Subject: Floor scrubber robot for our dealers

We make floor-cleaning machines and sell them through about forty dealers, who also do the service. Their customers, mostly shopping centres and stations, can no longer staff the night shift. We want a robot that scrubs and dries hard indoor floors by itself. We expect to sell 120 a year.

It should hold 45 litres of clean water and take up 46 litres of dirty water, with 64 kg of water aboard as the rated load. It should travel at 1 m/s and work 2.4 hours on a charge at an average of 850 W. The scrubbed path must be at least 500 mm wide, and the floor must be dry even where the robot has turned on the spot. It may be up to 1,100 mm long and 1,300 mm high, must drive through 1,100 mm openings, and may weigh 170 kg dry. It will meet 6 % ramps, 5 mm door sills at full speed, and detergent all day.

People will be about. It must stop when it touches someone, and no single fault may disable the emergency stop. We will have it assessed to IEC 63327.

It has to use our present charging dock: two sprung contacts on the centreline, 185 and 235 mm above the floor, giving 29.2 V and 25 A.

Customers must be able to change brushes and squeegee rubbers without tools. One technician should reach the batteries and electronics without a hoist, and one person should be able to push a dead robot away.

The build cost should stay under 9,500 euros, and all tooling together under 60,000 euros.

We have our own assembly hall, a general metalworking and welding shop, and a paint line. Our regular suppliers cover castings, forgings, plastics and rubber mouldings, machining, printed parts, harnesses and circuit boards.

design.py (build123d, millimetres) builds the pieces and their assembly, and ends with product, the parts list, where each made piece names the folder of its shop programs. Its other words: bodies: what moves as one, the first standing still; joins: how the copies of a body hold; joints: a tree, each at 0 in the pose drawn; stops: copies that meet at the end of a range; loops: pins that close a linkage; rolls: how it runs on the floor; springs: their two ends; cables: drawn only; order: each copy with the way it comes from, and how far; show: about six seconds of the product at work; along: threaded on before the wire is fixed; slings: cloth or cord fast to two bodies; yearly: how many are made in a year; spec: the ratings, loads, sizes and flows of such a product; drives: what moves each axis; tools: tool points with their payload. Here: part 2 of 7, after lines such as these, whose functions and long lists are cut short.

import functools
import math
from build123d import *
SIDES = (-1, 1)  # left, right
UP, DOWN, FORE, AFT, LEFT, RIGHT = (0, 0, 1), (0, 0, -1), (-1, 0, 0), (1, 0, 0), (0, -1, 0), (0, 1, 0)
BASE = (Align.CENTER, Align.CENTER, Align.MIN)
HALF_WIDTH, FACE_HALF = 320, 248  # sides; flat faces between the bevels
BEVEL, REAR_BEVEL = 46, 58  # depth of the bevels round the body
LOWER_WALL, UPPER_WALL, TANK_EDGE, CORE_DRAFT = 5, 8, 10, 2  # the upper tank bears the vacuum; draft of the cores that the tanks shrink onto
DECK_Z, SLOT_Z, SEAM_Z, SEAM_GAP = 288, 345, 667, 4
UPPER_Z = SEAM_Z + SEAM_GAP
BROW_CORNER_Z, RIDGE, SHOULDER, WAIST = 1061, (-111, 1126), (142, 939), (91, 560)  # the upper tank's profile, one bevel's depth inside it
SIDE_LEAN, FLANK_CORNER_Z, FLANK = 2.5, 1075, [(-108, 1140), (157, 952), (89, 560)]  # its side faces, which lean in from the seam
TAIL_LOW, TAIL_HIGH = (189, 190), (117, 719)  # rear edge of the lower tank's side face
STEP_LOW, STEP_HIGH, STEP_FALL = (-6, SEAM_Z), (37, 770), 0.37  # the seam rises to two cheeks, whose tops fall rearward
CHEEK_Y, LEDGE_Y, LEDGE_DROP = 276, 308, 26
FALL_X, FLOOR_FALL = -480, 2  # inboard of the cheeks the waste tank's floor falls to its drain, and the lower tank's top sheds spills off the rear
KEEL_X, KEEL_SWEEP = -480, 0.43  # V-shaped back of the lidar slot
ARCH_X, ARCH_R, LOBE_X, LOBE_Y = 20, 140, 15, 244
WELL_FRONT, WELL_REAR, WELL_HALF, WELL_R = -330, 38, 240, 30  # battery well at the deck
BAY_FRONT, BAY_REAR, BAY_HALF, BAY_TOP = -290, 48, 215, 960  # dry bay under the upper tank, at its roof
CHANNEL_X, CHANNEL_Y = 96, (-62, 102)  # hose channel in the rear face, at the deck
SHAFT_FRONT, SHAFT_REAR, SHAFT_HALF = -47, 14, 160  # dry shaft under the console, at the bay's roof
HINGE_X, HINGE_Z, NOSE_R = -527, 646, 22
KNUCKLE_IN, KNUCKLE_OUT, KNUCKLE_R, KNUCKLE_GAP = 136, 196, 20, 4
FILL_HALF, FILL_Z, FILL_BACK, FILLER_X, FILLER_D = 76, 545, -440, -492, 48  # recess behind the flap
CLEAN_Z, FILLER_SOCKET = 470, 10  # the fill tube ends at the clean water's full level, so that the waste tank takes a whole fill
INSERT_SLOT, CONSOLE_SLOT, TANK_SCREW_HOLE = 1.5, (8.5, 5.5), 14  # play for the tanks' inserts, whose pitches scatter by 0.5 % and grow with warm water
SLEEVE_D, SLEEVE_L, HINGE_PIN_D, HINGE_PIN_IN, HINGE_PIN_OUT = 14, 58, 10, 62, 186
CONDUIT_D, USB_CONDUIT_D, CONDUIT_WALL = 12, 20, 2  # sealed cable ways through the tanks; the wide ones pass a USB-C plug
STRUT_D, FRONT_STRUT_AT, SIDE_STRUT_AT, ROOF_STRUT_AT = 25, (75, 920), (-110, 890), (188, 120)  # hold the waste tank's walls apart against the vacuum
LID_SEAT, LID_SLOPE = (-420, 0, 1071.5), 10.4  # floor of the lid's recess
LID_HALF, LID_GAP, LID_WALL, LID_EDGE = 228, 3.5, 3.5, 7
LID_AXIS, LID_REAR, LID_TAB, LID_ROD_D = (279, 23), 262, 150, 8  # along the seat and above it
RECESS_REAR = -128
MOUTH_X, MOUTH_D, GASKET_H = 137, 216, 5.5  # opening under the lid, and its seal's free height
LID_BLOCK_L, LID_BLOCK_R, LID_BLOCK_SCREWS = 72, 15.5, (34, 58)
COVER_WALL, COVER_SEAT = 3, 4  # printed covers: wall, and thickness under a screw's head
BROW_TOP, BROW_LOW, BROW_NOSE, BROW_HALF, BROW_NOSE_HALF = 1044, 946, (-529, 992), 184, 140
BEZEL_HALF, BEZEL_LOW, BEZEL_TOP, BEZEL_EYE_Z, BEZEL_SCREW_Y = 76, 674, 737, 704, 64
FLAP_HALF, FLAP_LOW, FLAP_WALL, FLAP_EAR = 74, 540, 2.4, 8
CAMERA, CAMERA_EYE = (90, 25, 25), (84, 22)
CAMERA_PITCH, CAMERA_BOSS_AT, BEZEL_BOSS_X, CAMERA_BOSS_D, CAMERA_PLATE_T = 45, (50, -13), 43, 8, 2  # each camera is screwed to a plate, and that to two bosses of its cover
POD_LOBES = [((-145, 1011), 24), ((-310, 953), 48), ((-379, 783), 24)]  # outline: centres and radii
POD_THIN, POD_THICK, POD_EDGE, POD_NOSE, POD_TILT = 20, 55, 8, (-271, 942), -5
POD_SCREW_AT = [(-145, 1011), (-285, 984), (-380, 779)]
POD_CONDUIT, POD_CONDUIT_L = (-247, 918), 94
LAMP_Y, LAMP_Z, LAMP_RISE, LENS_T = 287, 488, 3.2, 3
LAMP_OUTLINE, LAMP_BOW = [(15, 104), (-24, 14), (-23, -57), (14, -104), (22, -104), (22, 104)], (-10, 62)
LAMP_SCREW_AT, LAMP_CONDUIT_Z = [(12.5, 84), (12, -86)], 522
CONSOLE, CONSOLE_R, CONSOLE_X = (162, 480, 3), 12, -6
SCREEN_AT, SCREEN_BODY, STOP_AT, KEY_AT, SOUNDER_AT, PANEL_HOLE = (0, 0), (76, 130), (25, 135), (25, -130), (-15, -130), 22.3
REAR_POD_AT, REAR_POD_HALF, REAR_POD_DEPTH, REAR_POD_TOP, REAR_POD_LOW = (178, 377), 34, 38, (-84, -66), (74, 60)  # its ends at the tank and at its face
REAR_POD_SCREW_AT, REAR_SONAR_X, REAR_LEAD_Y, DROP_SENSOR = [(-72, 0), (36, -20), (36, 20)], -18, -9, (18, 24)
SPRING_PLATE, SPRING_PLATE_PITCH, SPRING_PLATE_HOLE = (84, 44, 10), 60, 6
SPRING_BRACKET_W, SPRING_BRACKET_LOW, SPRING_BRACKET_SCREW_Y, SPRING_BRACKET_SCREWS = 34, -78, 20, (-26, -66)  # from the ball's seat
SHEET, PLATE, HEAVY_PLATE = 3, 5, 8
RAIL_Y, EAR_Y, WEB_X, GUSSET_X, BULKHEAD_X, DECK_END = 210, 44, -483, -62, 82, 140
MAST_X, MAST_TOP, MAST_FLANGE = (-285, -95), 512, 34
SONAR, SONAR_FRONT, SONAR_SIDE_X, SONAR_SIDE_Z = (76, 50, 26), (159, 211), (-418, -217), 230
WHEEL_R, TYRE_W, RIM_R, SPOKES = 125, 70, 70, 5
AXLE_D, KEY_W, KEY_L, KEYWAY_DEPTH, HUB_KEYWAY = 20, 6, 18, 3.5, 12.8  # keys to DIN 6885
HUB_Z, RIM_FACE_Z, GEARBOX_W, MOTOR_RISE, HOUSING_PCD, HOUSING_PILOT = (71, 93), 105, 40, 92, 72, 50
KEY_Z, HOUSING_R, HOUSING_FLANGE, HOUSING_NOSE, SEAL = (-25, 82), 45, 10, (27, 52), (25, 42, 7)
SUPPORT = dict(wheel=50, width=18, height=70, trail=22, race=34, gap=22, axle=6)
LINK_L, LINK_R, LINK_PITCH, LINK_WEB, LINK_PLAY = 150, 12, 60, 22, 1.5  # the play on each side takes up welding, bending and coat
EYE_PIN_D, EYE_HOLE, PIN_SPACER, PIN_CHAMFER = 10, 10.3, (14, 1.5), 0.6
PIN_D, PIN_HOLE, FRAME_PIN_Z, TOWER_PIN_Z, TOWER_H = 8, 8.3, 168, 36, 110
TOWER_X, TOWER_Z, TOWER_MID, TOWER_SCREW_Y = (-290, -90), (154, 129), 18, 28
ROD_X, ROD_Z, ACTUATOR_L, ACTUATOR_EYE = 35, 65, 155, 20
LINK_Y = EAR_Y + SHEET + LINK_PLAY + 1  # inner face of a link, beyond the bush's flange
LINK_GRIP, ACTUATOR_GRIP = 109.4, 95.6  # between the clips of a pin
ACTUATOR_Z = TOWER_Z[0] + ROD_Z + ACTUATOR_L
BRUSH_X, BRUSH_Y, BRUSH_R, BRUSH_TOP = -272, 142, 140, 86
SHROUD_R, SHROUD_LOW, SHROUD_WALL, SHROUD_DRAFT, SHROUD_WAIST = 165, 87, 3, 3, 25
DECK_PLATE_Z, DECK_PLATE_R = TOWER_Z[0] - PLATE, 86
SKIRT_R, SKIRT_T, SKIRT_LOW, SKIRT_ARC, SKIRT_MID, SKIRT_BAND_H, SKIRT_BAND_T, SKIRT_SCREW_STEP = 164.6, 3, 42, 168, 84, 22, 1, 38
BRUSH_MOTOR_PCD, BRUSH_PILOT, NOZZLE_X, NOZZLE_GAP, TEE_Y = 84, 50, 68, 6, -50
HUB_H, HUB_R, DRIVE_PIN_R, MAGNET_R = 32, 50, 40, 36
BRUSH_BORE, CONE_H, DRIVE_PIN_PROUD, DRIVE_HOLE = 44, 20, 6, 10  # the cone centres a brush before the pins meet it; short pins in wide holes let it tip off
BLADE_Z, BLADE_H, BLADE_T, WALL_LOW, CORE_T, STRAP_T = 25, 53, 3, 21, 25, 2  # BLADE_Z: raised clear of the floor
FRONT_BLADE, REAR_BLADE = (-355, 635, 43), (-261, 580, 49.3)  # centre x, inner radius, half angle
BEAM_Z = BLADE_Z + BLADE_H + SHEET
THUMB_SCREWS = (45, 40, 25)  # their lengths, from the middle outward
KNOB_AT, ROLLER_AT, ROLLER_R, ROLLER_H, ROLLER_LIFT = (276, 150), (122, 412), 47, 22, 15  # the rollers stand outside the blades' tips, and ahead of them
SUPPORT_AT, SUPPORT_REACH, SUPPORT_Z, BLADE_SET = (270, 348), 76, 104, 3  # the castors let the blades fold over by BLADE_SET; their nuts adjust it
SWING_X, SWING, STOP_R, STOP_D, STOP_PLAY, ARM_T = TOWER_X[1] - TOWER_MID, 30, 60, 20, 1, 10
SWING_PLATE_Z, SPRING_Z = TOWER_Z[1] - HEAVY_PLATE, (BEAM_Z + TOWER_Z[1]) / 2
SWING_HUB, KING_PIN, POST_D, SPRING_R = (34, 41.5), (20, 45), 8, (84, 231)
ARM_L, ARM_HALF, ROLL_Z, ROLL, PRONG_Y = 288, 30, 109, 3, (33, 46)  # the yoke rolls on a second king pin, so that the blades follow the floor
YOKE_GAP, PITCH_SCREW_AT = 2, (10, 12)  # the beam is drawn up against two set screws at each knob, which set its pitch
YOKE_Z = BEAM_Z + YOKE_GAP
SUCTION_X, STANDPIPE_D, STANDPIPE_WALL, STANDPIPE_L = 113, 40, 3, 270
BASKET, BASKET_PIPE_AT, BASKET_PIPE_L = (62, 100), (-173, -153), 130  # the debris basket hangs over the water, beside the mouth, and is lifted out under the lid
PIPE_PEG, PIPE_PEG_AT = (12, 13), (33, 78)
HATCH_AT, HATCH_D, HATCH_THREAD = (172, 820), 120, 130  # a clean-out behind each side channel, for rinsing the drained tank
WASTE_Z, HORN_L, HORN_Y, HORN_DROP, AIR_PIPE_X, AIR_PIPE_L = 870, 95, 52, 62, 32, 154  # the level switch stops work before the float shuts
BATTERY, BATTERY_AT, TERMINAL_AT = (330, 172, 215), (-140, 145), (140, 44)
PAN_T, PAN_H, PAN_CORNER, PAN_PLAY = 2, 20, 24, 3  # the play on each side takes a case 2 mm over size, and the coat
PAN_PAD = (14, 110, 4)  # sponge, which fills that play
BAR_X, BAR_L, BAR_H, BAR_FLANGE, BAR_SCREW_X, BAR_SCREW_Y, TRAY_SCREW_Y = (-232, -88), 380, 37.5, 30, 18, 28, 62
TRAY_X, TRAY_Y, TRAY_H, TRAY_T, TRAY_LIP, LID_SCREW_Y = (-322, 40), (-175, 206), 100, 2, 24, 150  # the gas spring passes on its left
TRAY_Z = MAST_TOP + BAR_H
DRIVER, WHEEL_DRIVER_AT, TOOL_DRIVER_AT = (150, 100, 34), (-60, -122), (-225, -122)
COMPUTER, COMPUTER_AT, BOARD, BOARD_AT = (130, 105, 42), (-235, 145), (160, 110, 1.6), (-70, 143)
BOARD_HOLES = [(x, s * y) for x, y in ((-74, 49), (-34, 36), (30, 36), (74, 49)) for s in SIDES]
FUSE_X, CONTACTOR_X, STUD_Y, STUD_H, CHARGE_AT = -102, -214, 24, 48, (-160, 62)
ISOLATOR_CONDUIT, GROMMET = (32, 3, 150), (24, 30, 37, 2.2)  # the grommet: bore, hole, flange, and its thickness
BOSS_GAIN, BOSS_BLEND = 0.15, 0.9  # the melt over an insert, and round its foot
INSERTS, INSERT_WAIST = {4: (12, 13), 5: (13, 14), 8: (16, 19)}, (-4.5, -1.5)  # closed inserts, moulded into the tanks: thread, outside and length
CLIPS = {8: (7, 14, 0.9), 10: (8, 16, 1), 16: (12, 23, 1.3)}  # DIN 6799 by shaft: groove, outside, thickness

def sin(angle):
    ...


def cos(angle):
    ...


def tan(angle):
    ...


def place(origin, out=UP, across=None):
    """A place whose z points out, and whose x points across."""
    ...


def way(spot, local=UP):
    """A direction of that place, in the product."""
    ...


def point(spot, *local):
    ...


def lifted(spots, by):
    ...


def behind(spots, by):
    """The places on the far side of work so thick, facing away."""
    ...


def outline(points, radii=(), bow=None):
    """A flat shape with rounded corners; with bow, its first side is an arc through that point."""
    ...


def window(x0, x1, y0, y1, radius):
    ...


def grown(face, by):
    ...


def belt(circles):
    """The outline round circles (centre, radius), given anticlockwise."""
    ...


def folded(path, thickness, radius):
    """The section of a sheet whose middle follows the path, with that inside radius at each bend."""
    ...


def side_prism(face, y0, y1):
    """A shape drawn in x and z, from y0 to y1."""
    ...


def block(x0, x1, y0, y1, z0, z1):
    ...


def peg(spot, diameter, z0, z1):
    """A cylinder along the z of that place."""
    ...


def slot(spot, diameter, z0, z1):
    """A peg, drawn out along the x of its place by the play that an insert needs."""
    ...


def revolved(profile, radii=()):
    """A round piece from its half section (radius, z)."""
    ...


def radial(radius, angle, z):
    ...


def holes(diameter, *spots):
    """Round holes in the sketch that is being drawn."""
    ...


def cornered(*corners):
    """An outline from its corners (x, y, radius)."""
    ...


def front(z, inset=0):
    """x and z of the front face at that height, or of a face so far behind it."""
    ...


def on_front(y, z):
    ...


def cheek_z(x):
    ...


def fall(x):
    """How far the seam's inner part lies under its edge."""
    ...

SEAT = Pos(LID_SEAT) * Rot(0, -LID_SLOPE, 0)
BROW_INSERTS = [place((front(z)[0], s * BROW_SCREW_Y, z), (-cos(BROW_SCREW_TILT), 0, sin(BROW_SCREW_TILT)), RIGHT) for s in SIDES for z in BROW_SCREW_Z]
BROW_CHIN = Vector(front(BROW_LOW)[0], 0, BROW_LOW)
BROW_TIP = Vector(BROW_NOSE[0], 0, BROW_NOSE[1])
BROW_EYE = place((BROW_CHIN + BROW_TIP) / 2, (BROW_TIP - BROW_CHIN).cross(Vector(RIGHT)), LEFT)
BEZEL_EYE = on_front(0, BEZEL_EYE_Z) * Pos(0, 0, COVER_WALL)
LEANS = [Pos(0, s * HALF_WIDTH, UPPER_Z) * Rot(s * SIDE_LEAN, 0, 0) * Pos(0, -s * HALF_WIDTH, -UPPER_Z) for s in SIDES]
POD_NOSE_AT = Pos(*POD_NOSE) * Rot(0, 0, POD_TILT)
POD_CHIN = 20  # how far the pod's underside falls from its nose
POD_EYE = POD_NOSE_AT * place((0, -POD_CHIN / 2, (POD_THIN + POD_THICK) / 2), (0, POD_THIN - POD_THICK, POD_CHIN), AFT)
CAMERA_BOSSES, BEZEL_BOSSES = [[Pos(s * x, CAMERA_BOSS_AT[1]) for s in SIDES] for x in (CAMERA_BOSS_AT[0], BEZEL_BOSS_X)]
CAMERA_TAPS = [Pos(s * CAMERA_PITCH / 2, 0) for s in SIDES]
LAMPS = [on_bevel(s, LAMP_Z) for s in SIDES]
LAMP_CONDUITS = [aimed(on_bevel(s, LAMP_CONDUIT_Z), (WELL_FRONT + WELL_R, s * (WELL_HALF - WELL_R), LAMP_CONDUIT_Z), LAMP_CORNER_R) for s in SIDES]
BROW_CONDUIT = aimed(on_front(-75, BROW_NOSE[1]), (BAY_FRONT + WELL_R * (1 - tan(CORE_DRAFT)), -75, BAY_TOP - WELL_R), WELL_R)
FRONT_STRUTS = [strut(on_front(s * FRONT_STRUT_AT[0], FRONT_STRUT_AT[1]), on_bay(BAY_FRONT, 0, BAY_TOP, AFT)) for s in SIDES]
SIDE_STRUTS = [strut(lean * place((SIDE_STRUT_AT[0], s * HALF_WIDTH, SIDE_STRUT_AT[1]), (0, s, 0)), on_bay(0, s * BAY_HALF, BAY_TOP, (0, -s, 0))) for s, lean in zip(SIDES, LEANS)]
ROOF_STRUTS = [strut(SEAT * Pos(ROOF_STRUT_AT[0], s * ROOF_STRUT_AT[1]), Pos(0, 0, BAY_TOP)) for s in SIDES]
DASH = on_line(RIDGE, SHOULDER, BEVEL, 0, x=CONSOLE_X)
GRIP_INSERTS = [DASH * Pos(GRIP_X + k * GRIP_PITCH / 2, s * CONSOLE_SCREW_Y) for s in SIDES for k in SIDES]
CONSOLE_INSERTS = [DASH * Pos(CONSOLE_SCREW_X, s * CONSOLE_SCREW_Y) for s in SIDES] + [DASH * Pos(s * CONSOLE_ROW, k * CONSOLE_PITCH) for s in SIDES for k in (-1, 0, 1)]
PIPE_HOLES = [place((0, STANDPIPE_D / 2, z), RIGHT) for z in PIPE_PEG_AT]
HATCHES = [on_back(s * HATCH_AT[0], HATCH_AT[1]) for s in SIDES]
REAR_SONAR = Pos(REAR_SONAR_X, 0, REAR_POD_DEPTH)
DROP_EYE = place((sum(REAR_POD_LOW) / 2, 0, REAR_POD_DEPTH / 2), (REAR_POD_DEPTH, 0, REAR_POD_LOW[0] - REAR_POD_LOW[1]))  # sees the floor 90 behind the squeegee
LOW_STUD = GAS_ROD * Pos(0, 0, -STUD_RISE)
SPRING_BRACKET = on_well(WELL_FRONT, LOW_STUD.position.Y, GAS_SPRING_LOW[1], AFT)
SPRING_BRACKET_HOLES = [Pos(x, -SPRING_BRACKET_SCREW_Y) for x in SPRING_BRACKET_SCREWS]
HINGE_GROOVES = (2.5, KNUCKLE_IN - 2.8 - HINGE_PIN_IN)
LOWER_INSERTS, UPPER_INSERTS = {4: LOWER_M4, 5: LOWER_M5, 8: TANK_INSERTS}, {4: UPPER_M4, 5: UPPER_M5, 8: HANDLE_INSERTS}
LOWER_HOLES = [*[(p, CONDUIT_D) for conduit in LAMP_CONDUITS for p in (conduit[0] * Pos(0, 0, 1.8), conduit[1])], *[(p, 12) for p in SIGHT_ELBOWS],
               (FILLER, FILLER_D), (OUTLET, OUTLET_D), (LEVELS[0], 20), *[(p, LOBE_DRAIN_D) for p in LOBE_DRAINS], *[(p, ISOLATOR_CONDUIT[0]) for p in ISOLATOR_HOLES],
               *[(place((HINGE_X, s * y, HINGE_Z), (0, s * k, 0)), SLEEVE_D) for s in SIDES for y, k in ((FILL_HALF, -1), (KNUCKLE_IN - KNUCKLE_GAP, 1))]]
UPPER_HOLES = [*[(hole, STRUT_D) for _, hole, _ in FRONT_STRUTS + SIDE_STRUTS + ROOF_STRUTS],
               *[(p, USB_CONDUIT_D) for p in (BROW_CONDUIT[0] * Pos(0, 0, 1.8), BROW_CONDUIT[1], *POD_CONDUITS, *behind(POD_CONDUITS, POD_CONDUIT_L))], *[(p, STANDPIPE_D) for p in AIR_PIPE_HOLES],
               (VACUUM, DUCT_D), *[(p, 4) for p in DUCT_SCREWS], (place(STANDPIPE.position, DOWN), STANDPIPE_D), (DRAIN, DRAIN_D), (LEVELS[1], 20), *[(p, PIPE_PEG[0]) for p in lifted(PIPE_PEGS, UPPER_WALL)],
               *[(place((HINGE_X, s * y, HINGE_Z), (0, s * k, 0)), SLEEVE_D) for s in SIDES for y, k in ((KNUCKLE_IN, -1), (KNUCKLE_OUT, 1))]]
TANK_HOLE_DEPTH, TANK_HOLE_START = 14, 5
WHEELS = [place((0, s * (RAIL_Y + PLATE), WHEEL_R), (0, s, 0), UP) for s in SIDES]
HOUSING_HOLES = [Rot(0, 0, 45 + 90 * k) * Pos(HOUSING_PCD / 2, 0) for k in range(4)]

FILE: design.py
HOUSING_SCREWS = [wheel * hole * Pos(0, 0, HOUSING_FLANGE) for wheel in WHEELS for hole in HOUSING_HOLES]
GEARBOX_BACK = -PLATE - GEARBOX_W - 1
AXLE_ENDS = lifted(WHEELS, HUB_Z[1])

TOWERS = [place((x, 0, z), UP, across) for x, z, across in zip(TOWER_X, TOWER_Z, (AFT, FORE))]
LINK_RISES = [z + TOWER_PIN_Z - FRAME_PIN_Z for z in TOWER_Z]
FRAME_PIN_X = [x + s * math.sqrt(LINK_L ** 2 - rise ** 2) for x, s, rise in zip(TOWER_X, SIDES, LINK_RISES)]
LINKS = [Plane((x, 0, FRAME_PIN_Z + level * LINK_PITCH), (tower - x, 0, rise), Vector(tower - x, 0, rise).cross(Vector(0, -s, 0)) * (1 - 2 * level)).location
         for x, tower, rise, s in zip(FRAME_PIN_X, TOWER_X, LINK_RISES, SIDES) for level in (0, 1)]  # lower and upper link of deck and squeegee, their webs toward each other
LINK_BUSHES = [link * place((x, s * LINK_Y, 0), (0, -s, 0)) for link in LINKS for x in (0, LINK_L) for s in SIDES]
LINK_PINS = [place(point(link, x, 0, 0), RIGHT, UP) for link in LINKS for x in (0, LINK_L)]
ROD_PINS = [place(point(tower, ROD_X, 0, ROD_Z), RIGHT, DOWN) for tower in TOWERS]
ACTUATORS = [place((pin.position.X, 0, ACTUATOR_Z), DOWN, across) for pin, across in zip(ROD_PINS, (FORE, AFT))]
ACTUATOR_RODS = [place(pin.position, DOWN, across) for pin, across in zip(ROD_PINS, (FORE, AFT))]
ACTUATOR_PINS = [place(case.position, RIGHT, DOWN) for case in ACTUATORS] + ROD_PINS
LINK_CLIPS = [pin * place((0, 0, s * LINK_GRIP / 2), (0, 0, s), RIGHT) for pin in LINK_PINS for s in SIDES]
ACTUATOR_CLIPS = [pin * place((0, 0, s * ACTUATOR_GRIP / 2), (0, 0, s), AFT) for pin in ACTUATOR_PINS for s in SIDES]
PIN_SPACERS = [pin * place((0, 0, s * (ACTUATOR_EYE / 2 + 0.25)), (0, 0, s)) for pin in ACTUATOR_PINS for s in SIDES]
PIN_SPACER_L = EAR_Y - ACTUATOR_EYE / 2 - 0.5
TOWER_SCREWS = [[tower * Pos(TOWER_MID, s * TOWER_SCREW_Y, PLATE) for s in SIDES] for tower in TOWERS]
TOWER_NUTS = behind(TOWER_SCREWS[0], 2 * PLATE) + behind(TOWER_SCREWS[1], PLATE + HEAVY_PLATE)

BRUSHES = [place((BRUSH_X, s * BRUSH_Y, 0)) for s in SIDES]
BRUSH_MOTOR_HOLES = [Rot(0, 0, 45 + 90 * k) * Pos(BRUSH_MOTOR_PCD / 2, 0) for k in range(4)]
BRUSH_MOTOR_SCREWS = [brush * hole * place((0, 0, DECK_PLATE_Z - SHROUD_WALL), DOWN) for brush in BRUSHES for hole in BRUSH_MOTOR_HOLES]
BRUSH_KEY_Z = BRUSH_TOP + HUB_H / 2
BRUSH_KEYS = [brush * place((AXLE_D / 2 - KEYWAY_DEPTH, 0, BRUSH_KEY_Z), AFT, UP) for brush in BRUSHES]
BRUSH_ENDS = [brush * place((0, 0, BRUSH_TOP), DOWN) for brush in BRUSHES]
DRIVE_PIN_AT = [Rot(0, 0, 120 * k) * Pos(DRIVE_PIN_R, 0) for k in range(3)]
MAGNET_AT = [Rot(0, 0, 60 + 120 * k) * Pos(MAGNET_R, 0) for k in range(3)]
DRIVE_PINS = [brush * spot * Pos(0, 0, BRUSH_TOP - DRIVE_PIN_PROUD) for brush in BRUSHES for spot in DRIVE_PIN_AT]
MAGNETS = [brush * spot * Pos(0, 0, BRUSH_TOP) for brush in BRUSHES for spot in MAGNET_AT]
SKIRTS = [brush * Rot(0, 0, s * SKIRT_MID) for s, brush in zip(SIDES, BRUSHES)]
SKIRT_SCREW_Z = SHROUD_LOW + SKIRT_BAND_H / 2
SKIRT_HOLES = [radial(SKIRT_R, k * SKIRT_SCREW_STEP, SKIRT_SCREW_Z) for k in range(-2, 3)]
SKIRT_SCREWS = [skirt * hole * Pos(0, 0, SKIRT_T + SKIRT_BAND_T) for skirt in SKIRTS for hole in SKIRT_HOLES]
SKIRT_NUTS = [skirt * hole * place((0, 0, -SHROUD_WALL - 0.4), DOWN) for skirt in SKIRTS for hole in SKIRT_HOLES]
NOZZLES = [place((BRUSH_X + NOZZLE_X, s * BRUSH_Y, TOWER_Z[0]), UP, (0, -s, 0)) for s in SIDES]
TEE = place((BRUSH_X + NOZZLE_X, TEE_Y, TOWER_Z[0]), UP, RIGHT)

FRONT_ARC_AT, REAR_ARC_AT = Pos(FRONT_BLADE[0], 0, BLADE_Z), Pos(REAR_BLADE[0], 0, BLADE_Z)
THUMB_Z = BLADE_H - CORE_T / 2


def thumb_angle(length):
    """Where a screw of that length from the strap ends 0.4 inside the front wall's face."""
    tip, apart = REAR_BLADE[1] + BLADE_T + STRAP_T - length, REAR_BLADE[0] - FRONT_BLADE[0]
    return math.degrees(math.acos(((FRONT_BLADE[1] - PLATE + 0.4) ** 2 - tip ** 2 - apart ** 2) / (2 * tip * apart)))


THUMBS = {length: [REAR_ARC_AT * radial(REAR_BLADE[1] + BLADE_T + STRAP_T, s * thumb_angle(length), THUMB_Z) for s in SIDES] for length in THUMB_SCREWS}
KNOBS = [place((KNOB_AT[0], s * KNOB_AT[1], YOKE_Z + ARM_T)) for s in SIDES]
PITCH_NUTS = [knob * Pos(k * PITCH_SCREW_AT[0], -s * PITCH_SCREW_AT[1]) for s, knob in zip(SIDES, KNOBS) for k in SIDES]
ROLLERS = [place((ROLLER_AT[0], s * ROLLER_AT[1], BEAM_Z)) for s in SIDES]
ROLLER_TOP = ROLLER_LIFT + ROLLER_H + 0.5
SUPPORTS = [place((SUPPORT_AT[0], s * SUPPORT_AT[1], BLADE_Z + BLADE_SET + SUPPORT["height"])) for s in SIDES]
SUPPORT_BRACKETS = [place((SUPPORT_AT[0], s * SUPPORT_AT[1], BEAM_Z), UP, (REAR_BLADE[0] - SUPPORT_AT[0], -s * SUPPORT_AT[1], 0)) for s in SIDES]
SUPPORT_NUTS = [place((SUPPORT_AT[0], s * SUPPORT_AT[1], z), out) for z, out in ((SUPPORT_Z, DOWN), (SUPPORT_Z + SHEET, UP)) for s in SIDES]
SWING_AT = Pos(SWING_X, 0, 0)
SWING_HUB_Z = SWING_PLATE_Z - KING_PIN[1] + 1.5
ROLL_AT, YOKE_AT = SWING_AT * place((ARM_L, 0, ROLL_Z), AFT, UP), SWING_AT * Pos(ARM_L, 0, YOKE_Z)
SWING_HUBS = [SWING_AT * Pos(0, 0, SWING_HUB_Z), ROLL_AT * Pos(0, 0, 1.5)]
SWING_BUSHES = [hub * end for hub in SWING_HUBS for end in (Pos(0, 0, SWING_HUB[1]), place((0, 0, 0), DOWN))]
SPRING_POSTS = [SWING_AT * Pos(SPRING_R[1], 0, BEAM_Z + 0.5), SWING_AT * place((SPRING_R[0], 0, TOWER_Z[1] - 0.5), DOWN)]
SWING_SPRING = dict(wire=3.5, outer=25, active_coils=21, free_length=114, fitted_length=SPRING_R[1] - SPRING_R[0] - POST_D)

BATTERIES = [place((BATTERY_AT[0], s * BATTERY_AT[1], DECK_Z + PAN_T), UP, (-s, 0, 0)) for s in SIDES]
PAN_PADS = [battery * radial(span / 2 + PAN_PLAY - PAN_PAD[2], 90 * k, PAN_H / 2) for battery in BATTERIES for k, span in enumerate(BATTERY[:2] * 2)]
BARS = [place((x, 0, MAST_TOP), UP, across) for x, across in zip(BAR_X, (AFT, FORE))]
BAR_PAD = (22, 120, 10)  # sponge, squeezed to 7
BAR_PADS = [bar * Pos(BAR_SCREW_X - 1, s * 122, -BAR_PAD[2]) for bar in BARS for s in SIDES]
BAR_SCREWS = [bar * Pos(BAR_SCREW_X, s * BAR_SCREW_Y, SHEET) for bar in BARS for s in SIDES]
TRAY_SCREWS = [bar * Pos(-BAR_SCREW_X, s * TRAY_SCREW_Y, BAR_H + TRAY_T) for bar in BARS for s in SIDES]
BAR_NUTS = behind(BAR_SCREWS, 2 * SHEET) + behind(TRAY_SCREWS, TRAY_T + SHEET)
UNIT_HOLES = [*[(x + k * 60, y) for x, y in (WHEEL_DRIVER_AT, TOOL_DRIVER_AT) for k in SIDES], *[(COMPUTER_AT[0] + k * 50, COMPUTER_AT[1]) for k in SIDES],
              *[(x, s * STUD_Y) for x in (FUSE_X, CONTACTOR_X) for s in SIDES], *[(CHARGE_AT[0] + s * STUD_Y, CHARGE_AT[1]) for s in SIDES]]
UNIT_SCREWS = [place((x, y, TRAY_Z), DOWN) for x, y in UNIT_HOLES]
STANDOFFS = [place((BOARD_AT[0] + x, BOARD_AT[1] + y, TRAY_Z)) for x, y in BOARD_HOLES]
COVER_NUTS = [place((x - k * (TRAY_LIP - 9), s * LID_SCREW_Y, TRAY_Z + TRAY_H - TRAY_T), DOWN) for k, x in zip(SIDES, TRAY_X) for s in SIDES]
COVER_SCREWS = behind(COVER_NUTS, 2 * TRAY_T)


# ---------------------------------------------------------------- Tanks and lid
# Each moulding is drawn as a core, one edge radius inside its face. Grown by that radius the core gives the face; grown by a wall less, the room.
def hollow(solid, radius, edge=TANK_EDGE):
    """A recess with rounded corners, as it is cut from a core."""
    with BuildPart() as recess:
        add(solid)
        fillet(recess.edges(), radius)
        offset(amount=edge)
    return recess.part


def mould_core(section, z0, z1, neutral, widens, end_radius=4):
    """A drafted recess, as it is cut from a core. It has that section at the neutral height, and widens upward (1) or downward (-1)."""
    with BuildPart() as recess:
        add(Solid.extrude(Pos(0, 0, z0) * section, (0, 0, z1 - z0)))
        draft(recess.faces().filter_by(Plane.XY, reverse=True), Plane.XY.offset(neutral), -widens * CORE_DRAFT)
        fillet(recess.faces().filter_by(Plane.XY).edges(), end_radius)
        offset(amount=TANK_EDGE)
    return recess.part


def bevels(side_face, depth=BEVEL):
    """The core between the bevels that run round a side face."""
    lean, reach = depth / (HALF_WIDTH - FACE_HALF), 100
    inset = TANK_EDGE * math.hypot(1, lean)
    small, large = grown(side_face, -inset), grown(side_face, reach * lean - inset)
    with BuildPart() as body:
        loft([Plane.XZ.offset(y) * face for y, face in ((HALF_WIDTH, small), (HALF_WIDTH - reach, large), (reach - HALF_WIDTH, large), (-HALF_WIDTH, small))], ruled=True)
    return body.part


@functools.cache
def lower_core():
    far = HALF_WIDTH + 80
    tail_low, tail_high = [(x + REAR_BEVEL, z) for x, z in (TAIL_LOW, TAIL_HIGH)]
    middle = outline([front(SLOT_Z - 80), front(SEAM_Z), STEP_LOW, STEP_HIGH, (tail_high[0], cheek_z(tail_high[0])), tail_low, (-400, tail_low[1])], [0, NOSE_R, 4], bow=front(500))
    lean = (TAIL_LOW[0] - TAIL_HIGH[0]) / (TAIL_HIGH[1] - TAIL_LOW[1])
    with BuildPart() as core:
        add(side_prism(grown(middle, -TANK_EDGE), TANK_EDGE - HALF_WIDTH, HALF_WIDTH - TANK_EDGE))
        add(bevels(outline([front(100, BEVEL), front(900, BEVEL), (far, 900), (far, 100)], bow=front(500, BEVEL))), mode=Mode.INTERSECT)
        add(bevels(outline([(-700, 90), (TAIL_LOW[0] + 100 * lean, 90), (TAIL_LOW[0] - 700 * lean, 890), (-700, 890)]), REAR_BEVEL), mode=Mode.INTERSECT)
        top = outline([(-700, SEAM_Z - fall(-700)), (far, SEAM_Z - fall(far)), (far, 900), (-700, 900)])
        recesses = [hollow(side_prism(top, -CHEEK_Y, CHEEK_Y), 4),  # between the cheeks
                    hollow(block(-700, LOBE_X, -far, far, 0, DECK_Z), 4),  # seat on the frame
                    hollow(block(-100, far, -LOBE_Y, LOBE_Y, 0, DECK_Z), 4),
                    mould_core(window(WELL_FRONT, WELL_REAR, -WELL_HALF, WELL_HALF, WELL_R), 0, 900, DECK_Z, 1),
                    mould_core(window(CHANNEL_X, far, *CHANNEL_Y, 20), 0, 900, DECK_Z, 1),
                    hollow(block(-700, FILL_BACK, -FILL_HALF, FILL_HALF, FILL_Z, 900), 6),
                    peg(place((ARCH_X, 0, WHEEL_R), RIGHT, AFT), 2 * (ARCH_R + TANK_EDGE), -far, far)]  # wheel arches
        for s in SIDES:
            ledge = outline([(-30, cheek_z(-30) - LEDGE_DROP), (260, cheek_z(260) - LEDGE_DROP), (260, 900), (-30, 900)])
            keel = outline([(KEEL_X - 100 * KEEL_SWEEP, -s * 100), (KEEL_X + 500 * KEEL_SWEEP, s * 500), (-800, s * 500), (-800, -s * 100)])
            recesses += [hollow(block(-700, HINGE_X + 32, s * (KNUCKLE_IN - KNUCKLE_GAP), s * (KNUCKLE_OUT + KNUCKLE_GAP), HINGE_Z - KNUCKLE_R - 9, 900), 3),
                         hollow(side_prism(ledge, s * LEDGE_Y, s * far), 3),
                         hollow(Solid.extrude(Pos(0, 0, SLOT_Z) * keel, (0, 0, -250)), 4)]
        for recess in recesses:
            add(recess, mode=Mode.SUBTRACT)
    return core.part

@functools.cache
def upper_core():
    far = HALF_WIDTH + 80
    profile, side_face = [outline([front(WAIST[1], BEVEL), front(corner_z, BEVEL), *corners], [0, 28, 30, 20], bow=front(800, BEVEL))
                          for corner_z, corners in ((BROW_CORNER_Z, (RIDGE, SHOULDER, WAIST)), (FLANK_CORNER_Z, FLANK))]
    seat_z = lambda x: LID_SEAT[2] + (x - LID_SEAT[0]) * tan(LID_SLOPE)
    step = (STEP_HIGH[0] - STEP_LOW[0]) / (STEP_HIGH[1] - STEP_LOW[1])
    heel = HINGE_X + KNUCKLE_R
    underside = cornered((heel, 400, 4), (far, 400, 4), (far, UPPER_Z - fall(far), 4), (FALL_X, UPPER_Z, 200), (heel, UPPER_Z, 4))
    seam = cornered((-700, 400, 5), (260, 400, 5), (260, cheek_z(260) + SEAM_GAP, 5), (STEP_HIGH[0] - 2, cheek_z(STEP_HIGH[0] - 2) + SEAM_GAP, 5), (STEP_LOW[0] - SEAM_GAP * (1 - step), UPPER_Z, 12), (-700, UPPER_Z, 5))
    with BuildPart() as rebates:  # for the seam's level edges and the cheeks
        add([side_prism(grown(seam, TANK_EDGE), s * (CHEEK_Y - SEAM_GAP - TANK_EDGE), s * far) for s in SIDES])
        fillet(rebates.faces().filter_by(Plane.XZ).edges(), TANK_EDGE + 4)
    with BuildPart() as core:
        add(LEANS[1] * bevels(side_face))
        add(LEANS[1] * block(-700, far, -far, HALF_WIDTH - TANK_EDGE, 400, 1300), mode=Mode.INTERSECT)
        add(side_prism(grown(profile, BEVEL - TANK_EDGE), 0, far), mode=Mode.INTERSECT)
        mirror(about=Plane.XZ)
        recesses = [side_prism(grown(underside, TANK_EDGE), -far, far),  # it leaves the two knuckles
                    hollow(block(-700, heel + 12, -KNUCKLE_IN, KNUCKLE_IN, 400, UPPER_Z), 3),
                    hollow(block(-700, -400, -far, far, 400, HINGE_Z - KNUCKLE_R), 3),
                    mould_core(window(BAY_FRONT, BAY_REAR, -BAY_HALF, BAY_HALF, WELL_R + 5), 400, BAY_TOP, BAY_TOP, -1, WELL_R),
                    mould_core(window(SHAFT_FRONT, SHAFT_REAR, -SHAFT_HALF, SHAFT_HALF, 20), 800, 1300, BAY_TOP, 1),
                    hollow(block(-700, -495, -CAMERA[0] / 2 - 4, CAMERA[0] / 2 + 4, 400, BEZEL_EYE_Z + 21), 4),  # front camera
                    hollow(block(-520, BAY_FRONT + 60, -12, 12, 400, UPPER_Z + 36), 8),  # its cable way
                    hollow(side_prism(outline([(-520, seat_z(-520)), (RECESS_REAR, seat_z(RECESS_REAR)), (RECESS_REAR, 1300), (-520, 1300)]), -LID_HALF - 3, LID_HALF + 3), 5)]
        recesses += [hollow(block(-700, heel + 12, s * KNUCKLE_OUT, s * far, 400, UPPER_Z), 3) for s in SIDES]
        for recess in (*recesses, *rebates.solids()):
            add(recess, mode=Mode.SUBTRACT)
    return core.part


@functools.cache
def lid_core():
    end, top = LID_AXIS[0] + LID_AXIS[1] - LID_GAP, 2 * LID_AXIS[1] - LID_GAP
    recesses = [block(LID_REAR, 400, s * LID_TAB, s * 400, -50, 100) for s in SIDES]
    for floor, shape, spread in ((Pos(100, 0, 33.4) * Rot(0, 2, 0), ((-40, 60), (130, 170)), 40), (Pos(0, 0, 21), ((-10, 16), (62, 70)), 8)):  # sunk field, finger grip
        with BuildPart() as recess:
            with BuildSketch(Plane(floor)):
                Polygon(*[(x, -y) for x, y in shape], *shape[::-1], align=None)
            extrude(amount=40)
            draft(recess.faces().filter_by(Plane(floor), reverse=True), Plane(floor), -spread)
        recesses.append(recess.part)
    with BuildPart() as core:
        add(side_prism(grown(outline([(-9, LID_GAP), (end, LID_GAP), (end, top + 1), (27, 30)], [0, 18, 18, 20]), -LID_EDGE), LID_EDGE - LID_HALF, LID_HALF - LID_EDGE))
        for recess in recesses:
            add(hollow(recess, 2.5, LID_EDGE), mode=Mode.SUBTRACT)
    return core.part


@functools.cache
def swollen(core, by):
    with BuildPart() as body:
        add(core())
        offset(amount=by, kind=Kind.ARC)
    return body.part


def domed(radius, depth, *root):
    """A peg that reaches so deep under its place, with a round end; root gives the corners (radius, z) of its other end."""
    with BuildPart() as body:
        with BuildSketch(Plane.XZ):
            with BuildLine():
                Polyline((0, -depth), (0, root[0][1]), *root, (radius, radius - depth))
                RadiusArc((radius, radius - depth), (0, -depth), radius)
            make_face()
        revolve(axis=Axis.Z)
    return body.part


@functools.cache
def insert_body(d, proud=0):
    """Its hexagon waist keeps an insert from turning and from pulling out."""
    outside, length = INSERTS[d]
    waist = unit(disc(outside + 1, *INSERT_WAIST), less=[hexagon(0.7 * outside, *INSERT_WAIST)])
    return unit(domed(outside / 2, length, (outside / 2, proud)), less=[waist])


def inserts(places, proud=0):
    return [spot * insert_body(d, proud) for d, spots in places.items() for spot in spots]


def insert_boss(d, wall):
    """The closed boss over an insert; the hot brass draws a little more melt than the mould."""
    radius, depth = INSERTS[d][0] / 2 + wall + BOSS_GAIN, INSERTS[d][1] + wall + BOSS_GAIN
    blend = min(wall + BOSS_BLEND, depth - radius - 0.1)
    foot = [(radius + blend / 2, 0), (radius, -blend)] if blend > wall else [(radius, 0)]
    return domed(radius, depth, *foot).rotate(Axis.Z, 45)


def tank_room(core, wall, places):
    with BuildPart() as room:
        add(swollen(core, TANK_EDGE - wall))
        add([spot * insert_boss(d, wall) for d, spots in places.items() for spot in spots], mode=Mode.SUBTRACT)
    return room.part


def make_lower_tank():
    """Clean water, round the battery well."""
    with BuildPart() as tank:
        add(swollen(lower_core, TANK_EDGE))
        add(inserts(LOWER_INSERTS, proud=2), mode=Mode.SUBTRACT)
        add([peg(spot, d, -TANK_HOLE_DEPTH, TANK_HOLE_START) for spot, d in LOWER_HOLES], mode=Mode.SUBTRACT)
        add(tank_room(lower_core, LOWER_WALL, LOWER_INSERTS), mode=Mode.SUBTRACT)
    return tank.part


def make_upper_tank():
    """Waste water, round the dry bay."""
    with BuildPart() as tank:
        add(swollen(upper_core, TANK_EDGE))
        add(inserts(UPPER_INSERTS, proud=2), mode=Mode.SUBTRACT)
        add([peg(spot, d, -TANK_HOLE_DEPTH, TANK_HOLE_START) for spot, d in UPPER_HOLES], mode=Mode.SUBTRACT)
        add([peg(spot, d, -UPPER_WALL - 2, 1) for spot, d in ((SEAT * Pos(MOUTH_X, 0), MOUTH_D), *[(hatch, HATCH_D) for hatch in HATCHES])], mode=Mode.SUBTRACT)
        add(tank_room(upper_core, UPPER_WALL, UPPER_INSERTS), mode=Mode.SUBTRACT)
    return tank.part


LID_HOLES = [(place((LID_AXIS[0], s * LID_TAB, LID_AXIS[1]), (0, s, 0)), LID_ROD_D + 0.3) for s in SIDES]


def make_lid():
    with BuildPart() as lid:
        add(swollen(lid_core, LID_EDGE))
        add(swollen(lid_core, LID_EDGE - LID_WALL), mode=Mode.SUBTRACT)
        add([peg(spot, d, -TANK_HOLE_DEPTH, TANK_HOLE_START) for spot, d in LID_HOLES], mode=Mode.SUBTRACT)
    return lid.part


def make_lid_block():
    with BuildPart() as bearing:
        with BuildSketch(Plane.YZ):
            with Locations((0, LID_AXIS[1])):
                Circle(LID_BLOCK_R)
            Rectangle(2 * LID_BLOCK_R, LID_AXIS[1], align=(Align.CENTER, Align.MIN))
        extrude(amount=LID_BLOCK_L)
        fillet(bearing.faces().sort_by(Axis.X)[-1].edges(), 4)
        add(peg(place((0, 0, LID_AXIS[1]), AFT), LID_ROD_D + 0.3, 0, LID_ROD_L / 2 - LID_TAB - 0.7), mode=Mode.SUBTRACT)
        for x in LID_BLOCK_SCREWS:
            add([slot(Pos(x, 0), 5.5, 0, 8), slot(Pos(x, 0), 9.5, 8, 50)], mode=Mode.SUBTRACT)
    return bearing.part


def tube(diameter, wall, length):
    with BuildPart() as pipe:
        with BuildSketch():
            Circle(diameter / 2)
            if wall:
                Circle(diameter / 2 - wall, mode=Mode.SUBTRACT)
        extrude(amount=length)
    return pipe.part


LID_ROD_L = 2 * LID_TAB + 44


def make_lid_rod():
    return tube(LID_ROD_D, 0, LID_ROD_L)


def make_lamp_conduit():
    return tube(CONDUIT_D, CONDUIT_WALL, LAMP_CONDUITS[0][2])


def make_brow_conduit():
    return tube(USB_CONDUIT_D, CONDUIT_WALL, BROW_CONDUIT[2])


def make_pod_conduit():
    return tube(USB_CONDUIT_D, CONDUIT_WALL, POD_CONDUIT_L)


def make_front_strut():
    """Its tip is spun onto the inside of the tank's face, and its other end is welded into the bay's wall"""
    return tube(STRUT_D, 0, FRONT_STRUTS[0][2])


def make_side_strut():
    return tube(STRUT_D, 0, SIDE_STRUTS[0][2])


def make_roof_strut():
    return tube(STRUT_D, 0, ROOF_STRUTS[0][2])


def make_fill_tube():
    """Hangs airtight in the filler neck, the clean tank's only vent. Once the water covers its end, the air above is shut in and the tank takes no more"""
    return tube(STANDPIPE_D, STANDPIPE_WALL, FILL_Z - CLEAN_Z)


def make_standpipe():
    return tube(STANDPIPE_D, STANDPIPE_WALL, STANDPIPE_L)


def make_air_pipe():
    """From the bay through the waste tank, above its water, to the rear face"""
    return tube(STANDPIPE_D, STANDPIPE_WALL, AIR_PIPE_L)


def make_basket_pipe():
    """Lies on the bay's roof."""
    with BuildPart() as pipe:
        add(tube(STANDPIPE_D, STANDPIPE_WALL, BASKET_PIPE_L))
        add([peg(hole, PIPE_PEG[0], -2 * STANDPIPE_WALL, 1) for hole in PIPE_HOLES], mode=Mode.SUBTRACT)
    return pipe.part


def make_pipe_peg():
    """Spun into the basket pipe, and welded into the bay's roof from below"""
    return tube(PIPE_PEG[0], 0, PIPE_PEG[1])


def make_isolator_conduit():
    """Through the clean-water tank, above its water"""
    return tube(*ISOLATOR_CONDUIT)


def bush_profile(bore, outside, length, edge=0.5):
    a, b = bore / 2, outside / 2
    return [(a + edge, 0), (b - edge, 0), (b, edge), (b, length - edge), (b - edge, length), (a + edge, length), (a, length - edge), (a, edge)]


SLEEVE_BORE, SLEEVE_REAMED = HINGE_PIN_D + 0.2, HINGE_PIN_D + 0.5
SLEEVE_PROFILE = bush_profile(SLEEVE_BORE, SLEEVE_D, SLEEVE_L)


def make_hinge_sleeve():
    """Each tank's pair is welded into its lugs or knuckles on one mandrel, and then reamed in line"""
    with BuildPart() as sleeve:
        add(revolved(SLEEVE_PROFILE))
        Cylinder(SLEEVE_REAMED / 2, SLEEVE_L, align=BASE, mode=Mode.SUBTRACT)
    return sleeve.part


def clip_groove(shaft):
    return CLIPS[shaft][0], round(CLIPS[shaft][2] + 0.05, 2)


def grooved_pin(diameter, length, grooves, groove=None):
    """Bright bar with a groove (root, width) at each of these heights: that of its clip, if none is given."""
    root, width = groove or clip_groove(diameter)
    with BuildPart() as pin:
        Cylinder(diameter / 2, length, align=BASE)
        chamfer(pin.edges().filter_by(GeomType.CIRCLE), PIN_CHAMFER)
        for z in grooves:
            with BuildSketch(Plane.XY.offset(z)):
                Circle(diameter)
                Circle(root / 2, mode=Mode.SUBTRACT)
            extrude(amount=width, mode=Mode.SUBTRACT)
    return pin.part


def make_hinge_pin():
    return grooved_pin(HINGE_PIN_D, HINGE_PIN_OUT - HINGE_PIN_IN, HINGE_GROOVES)


def make_gas_spring_bracket():
    """Holds the gas spring's lower ball off the well's front wall"""
    ball, ear = (SPRING_BRACKET.inverse() * LOW_STUD).position, 11
    with BuildPart() as bracket:
        extrude(Plane.YZ * folded([(-SPRING_BRACKET_W, SHEET / 2), (SHEET / 2, SHEET / 2), (SHEET / 2, ball.Z + ear)], SHEET, SHEET), SPRING_BRACKET_LOW, both=True)
        with BuildSketch(Plane.XZ):
            add(cornered((SPRING_BRACKET_LOW, 0, 0), (ear + 1, 0, 0), (ear + 1, ball.Z + ear, 10), (-ear, ball.Z + ear, 10), (SPRING_BRACKET_LOW, 16, 4)))
            holes(6.5, (ball.X, ball.Z))
        extrude(amount=SPRING_BRACKET_W, both=True, mode=Mode.INTERSECT)
        add([peg(hole, 5.5, 0, SHEET) for hole in SPRING_BRACKET_HOLES], mode=Mode.SUBTRACT)
    return bracket.part


def make_gas_spring_plate():
    """Spreads the upper ball's load on the bay's wall"""
    with BuildPart() as plate:
        with BuildSketch():
            RectangleRounded(*SPRING_PLATE[:2], 12)
            holes(6, (0, 0))  # M6
            holes(SPRING_PLATE_HOLE, *[(s * SPRING_PLATE_PITCH / 2, 0) for s in SIDES])
        extrude(amount=SPRING_PLATE[2])
    return plate.part


# ---------------------------------------------------------------- Covers
def behind_front(by=0.03):
    """All that lies behind the front face, or behind a face so far before it."""
    return side_prism(outline([front(480, -by), front(1120, -by), (-300, 1120), (-300, 480)], bow=front(800, -by)), -250, 250)


def camera_window(eye):
    with BuildPart() as opening:
        with BuildSketch(Plane(eye * Pos(0, 0, 1))):
            SlotOverall(CAMERA_EYE[0] + 0.6, CAMERA_EYE[1] + 0.6)
        extrude(amount=-COVER_WALL - 2)
    return opening.part


def camera_bosses(eye, spots=CAMERA_BOSSES):
    """For the screws of a camera's plate"""
    top = -COVER_WALL - CAMERA[2]
    return [eye * spot * unit(disc(CAMERA_BOSS_D, top, 1 - COVER_WALL), less=[disc(2.3, top, top + 10)]) for spot in spots]


def camera_plate(bosses):
    """Presses a camera, bedded on sealing tape, against the rim of its window"""
    with BuildPart() as plate:
        with BuildSketch():
            add(belt([(tuple(spot.position)[:2], 4.5) for spot in bosses + CAMERA_TAPS[::-1]]))
            holes(3.4, *bosses, *CAMERA_TAPS)
            holes(14, (0, 0))  # the lead
        extrude(amount=CAMERA_PLATE_T)
    return plate.part


def make_camera_plate():
    return camera_plate(CAMERA_BOSSES)


def make_bezel_plate():
    return camera_plate(BEZEL_BOSSES)


def facet(a, b, c, inset):
    """The plane through three corners, anticlockwise from outside, moved in by inset."""
    a, b, c = Vector(a), Vector(b), Vector(c)
    return Plane(a, z_dir=(b - a).cross(c - a)).offset(-inset)


def brow_body(inset):
    crown, tip, chin, y = Vector(front(BROW_TOP)[0], 0, BROW_TOP), BROW_TIP, BROW_CHIN, Vector(RIGHT)
    cheek = tip + (chin - tip) * 0.17
    with BuildPart() as body:
        add(block(-560, -400, -BROW_HALF - 2 + inset, BROW_HALF + 2 - inset, BROW_LOW - 12, BROW_TOP + 12))
        for plane in (facet(crown, crown + y, tip, inset), facet(tip, tip + y, chin, inset)):
            split(bisect_by=plane, keep=Keep.BOTTOM)
        for s in SIDES:
            top, low, nose, corner = crown + y * s * BROW_HALF, chin + y * s * BROW_HALF, tip + y * s * BROW_NOSE_HALF, cheek + y * s * (BROW_NOSE_HALF + 21)
            for corners in ((top, low, corner), (top - y * s * 6, corner, nose)):
                split(bisect_by=facet(*corners[::s], inset), keep=Keep.BOTTOM)
        if not inset:
            fillet(body.edges().filter_by(Axis.Y).sort_by(Axis.X)[0], 3)
    return body.part


def make_brow():
    """Holds the camera that watches the floor ahead."""
    with BuildPart() as room:
        add(brow_body(COVER_WALL))
        add([peg(spot, 14, -10, 90) for spot in BROW_INSERTS], mode=Mode.SUBTRACT)
    with BuildPart() as brow:
        add(brow_body(0))
        add(room.part, mode=Mode.SUBTRACT)
        add(behind_front(), mode=Mode.SUBTRACT)
        add(camera_window(BROW_EYE), mode=Mode.SUBTRACT)
        add(camera_bosses(BROW_EYE))
        for spot in BROW_INSERTS:
            add([slot(spot, 4.5, -3, COVER_SEAT), slot(spot, 8.2, COVER_SEAT, 90)], mode=Mode.SUBTRACT)
    return brow.part


def make_bezel():
    top, low = BEZEL_TOP - BEZEL_EYE_Z, BEZEL_LOW - BEZEL_EYE_Z
    with BuildPart() as bezel:
        with BuildSketch(Plane(BEZEL_EYE)):
            add(window(-BEZEL_HALF, BEZEL_HALF, low, top, 3))
        extrude(amount=-COVER_WALL)
        chamfer(bezel.faces().sort_by(SortBy.AREA)[-2:].sort_by(Axis.X)[0].edges(), 0.8)
        add(camera_window(BEZEL_EYE), mode=Mode.SUBTRACT)
        add(camera_bosses(BEZEL_EYE, BEZEL_BOSSES))
        with BuildSketch(Plane(BEZEL_EYE)):
            with GridLocations(2 * BEZEL_SCREW_Y, 1, 2, 1):
                Circle(2.5)
            with GridLocations(24, 42, 4, 2):  # vents for the camera
                Circle(1)
        extrude(amount=-COVER_WALL, mode=Mode.SUBTRACT)
    return bezel.part


def make_flap():
    """Hangs on the hinge pins over the filler."""
    axis, inner = (HINGE_X, HINGE_Z), NOSE_R + 0.1
    nose = lambda angle, r: (HINGE_X - r * cos(angle), HINGE_Z + r * sin(angle))
    lean, wrap = math.degrees(math.asin(way(on_front(0, HINGE_Z))[2])), 80
    with BuildPart() as flap:
        with BuildSketch(Plane.XZ):
            with BuildLine():
                for r, by in ((inner, 0.03), (inner + FLAP_WALL, FLAP_WALL)):
                    ThreePointArc(front(FLAP_LOW, -by), front(600, -by), nose(lean, r))
                    ThreePointArc(nose(lean, r), nose(45, r), nose(wrap, r))
                Line(nose(wrap, inner), nose(wrap, inner + FLAP_WALL))
                Line(front(FLAP_LOW, -0.03), front(FLAP_LOW, -FLAP_WALL))
            make_face()
        extrude(amount=FLAP_HALF, both=True)
        ear = belt([(axis, 11), (nose(40, inner - 1), 2), (front(FILL_Z + 25, 1), 2)])
        add([side_prism(ear, s * (FLAP_HALF - FLAP_EAR), s * FLAP_HALF) for s in SIDES])
        add(peg(place((HINGE_X, 0, HINGE_Z), RIGHT), HINGE_PIN_D + 0.4, -100, 100), mode=Mode.SUBTRACT)
        with BuildPart(mode=Mode.SUBTRACT):  # sunk field
            with BuildSketch(Plane(on_front(0, 597) * Pos(0, 0, 6))):
                RectangleRounded(122, 58, 2)
            extrude(amount=-6)
            add(behind_front(FLAP_WALL - 0.7), mode=Mode.SUBTRACT)
    return flap.part


def pod_body(inset):
    lobes = belt([(centre, radius - inset) for centre, radius in POD_LOBES])
    at = lambda *local: (POD_NOSE_AT * Pos(*local)).position
    with BuildPart() as wedge:
        extrude(lobes, 3 * POD_THICK)
        split(bisect_by=facet(at(-60, 0, POD_THICK), at(60, 0, POD_THICK), at(115, 92, POD_THIN + 5), inset), keep=Keep.BOTTOM)  # outer slope
        fillet(wedge.faces().sort_by(Axis.Z)[-1].edges(), POD_EDGE - inset)
        split(bisect_by=facet(at(60, 0, POD_THICK), at(-60, 0, POD_THICK), at(0, -POD_CHIN, POD_THIN), inset), keep=Keep.BOTTOM)  # underside
        split(bisect_by=facet(at(-62, 0, POD_THICK), at(-60, 52, POD_THIN + 14), at(-90, -8, POD_THIN), inset), keep=Keep.BOTTOM)  # leading facet
    with BuildPart() as body:
        extrude(lobes, POD_THIN - inset)
        fillet(body.faces().sort_by(Axis.Z)[-1].edges(), POD_EDGE - inset)
        add(wedge.part)
    return body.part


def make_left_pod():
    """Holds a camera that looks down the robot's side."""
    with BuildPart() as room:
        add(pod_body(COVER_WALL))
        add([peg(Pos(*spot), 14, 0, 70) for spot in POD_SCREW_AT], mode=Mode.SUBTRACT)
    with BuildPart() as pod:
        add(pod_body(0))
        add(room.part, mode=Mode.SUBTRACT)
        add(camera_window(POD_EYE), mode=Mode.SUBTRACT)
        add(camera_bosses(POD_EYE))
        for spot in POD_SCREW_AT:
            seat = place(spot, UP, Vector(spot) - Vector(POD_NOSE))
            add([slot(seat, 4.5, 0, COVER_SEAT), slot(seat, 8.2, COVER_SEAT, 70)], mode=Mode.SUBTRACT)
    return pod.part


def make_right_pod():
    with BuildPart() as pod:
        add(mirror(make_left_pod(), Plane.XY, mode=Mode.PRIVATE))
    return pod.part


def make_rear_pod():
    """Holds a sonar that looks astern and a sensor that looks for the floor."""
    side = outline([(REAR_POD_TOP[0], 0), (REAR_POD_LOW[0], 0), (REAR_POD_LOW[1], REAR_POD_DEPTH), (REAR_POD_TOP[1], REAR_POD_DEPTH)])
    with BuildPart() as body:
        add(side_prism(side, -REAR_POD_HALF, REAR_POD_HALF))
        fillet(body.edges().filter_by_position(Axis.Z, 1, REAR_POD_DEPTH + 1), COVER_WALL + 1)
    with BuildPart() as pod:
        add(body.part)
        offset(amount=-COVER_WALL, openings=pod.faces().sort_by(Axis.Z)[0])
        add([body.part & peg(Pos(*spot), 13, 0, REAR_POD_DEPTH) for spot in REAR_POD_SCREW_AT])
        with BuildSketch(Plane(REAR_SONAR)):
            SlotOverall(*SONAR[:2])
        extrude(amount=-COVER_WALL, mode=Mode.SUBTRACT)
        add(peg(DROP_EYE, DROP_SENSOR[0], -COVER_WALL - 1, 1), mode=Mode.SUBTRACT)
        with Locations((REAR_POD_LOW[0], REAR_LEAD_Y, 0)):  # lets the lead out, and water
            Box(16, 5, 11, mode=Mode.SUBTRACT)
        for spot in REAR_POD_SCREW_AT:
            add([peg(Pos(*spot), 5, 0, COVER_SEAT), peg(Pos(*spot), 8.6, COVER_SEAT, REAR_POD_DEPTH)], mode=Mode.SUBTRACT)
    return pod.part


def lamp_face(inset):
    return grown(outline(LAMP_OUTLINE, [3, 0, 8, 3, 3, 3], bow=LAMP_BOW), -inset) if inset else outline(LAMP_OUTLINE, [3, 0, 8, 3, 3, 3], bow=LAMP_BOW)


def make_left_lamp_base():
    with BuildPart() as base:
        extrude(Pos(0, 0, LAMP_RISE) * lamp_face(0), 9, dir=DOWN)
        add(LAMPS[0].inverse() * Pos(-0.03, 0, 0) * swollen(lower_core, TANK_EDGE), mode=Mode.SUBTRACT)
        with BuildSketch(Plane.XY.offset(LAMP_RISE)):  # room for the strip
            with Locations((0, -8)):
                RectangleRounded(16, 110, 3)
        extrude(amount=-2.2, mode=Mode.SUBTRACT)
        add([peg(Pos(0, LAMP_CONDUIT_Z - LAMP_Z), 10, -9, 9), *[peg(Pos(*spot), 5, -9, 9) for spot in LAMP_SCREW_AT]], mode=Mode.SUBTRACT)
    return base.part


def make_right_lamp_base():
    with BuildPart() as base:
        add(mirror(make_left_lamp_base(), Plane.YZ, mode=Mode.PRIVATE))
    return base.part


def make_lens():
    with BuildPart() as lens:
        with BuildSketch():
            add(lamp_face(2.5))
            with Locations(*LAMP_SCREW_AT):
                Circle(2.5, mode=Mode.SUBTRACT)
        extrude(amount=LENS_T)
    return lens.part


def make_console():
    with BuildPart() as console:
        with BuildSketch():
            RectangleRounded(*CONSOLE[:2], CONSOLE_R)
            with Locations(SCREEN_AT):
                RectangleRounded(SCREEN_BODY[0] + 0.4, SCREEN_BODY[1] + 0.4, 3, mode=Mode.SUBTRACT)
            with Locations(STOP_AT, KEY_AT, SOUNDER_AT):
                Circle(PANEL_HOLE / 2, mode=Mode.SUBTRACT)
            with Locations(*[(DASH.inverse() * spot).position for spot in GRIP_INSERTS + CONSOLE_INSERTS]):
                SlotOverall(*CONSOLE_SLOT, rotation=90, mode=Mode.SUBTRACT)
        extrude(amount=CONSOLE[2])
    return console.part
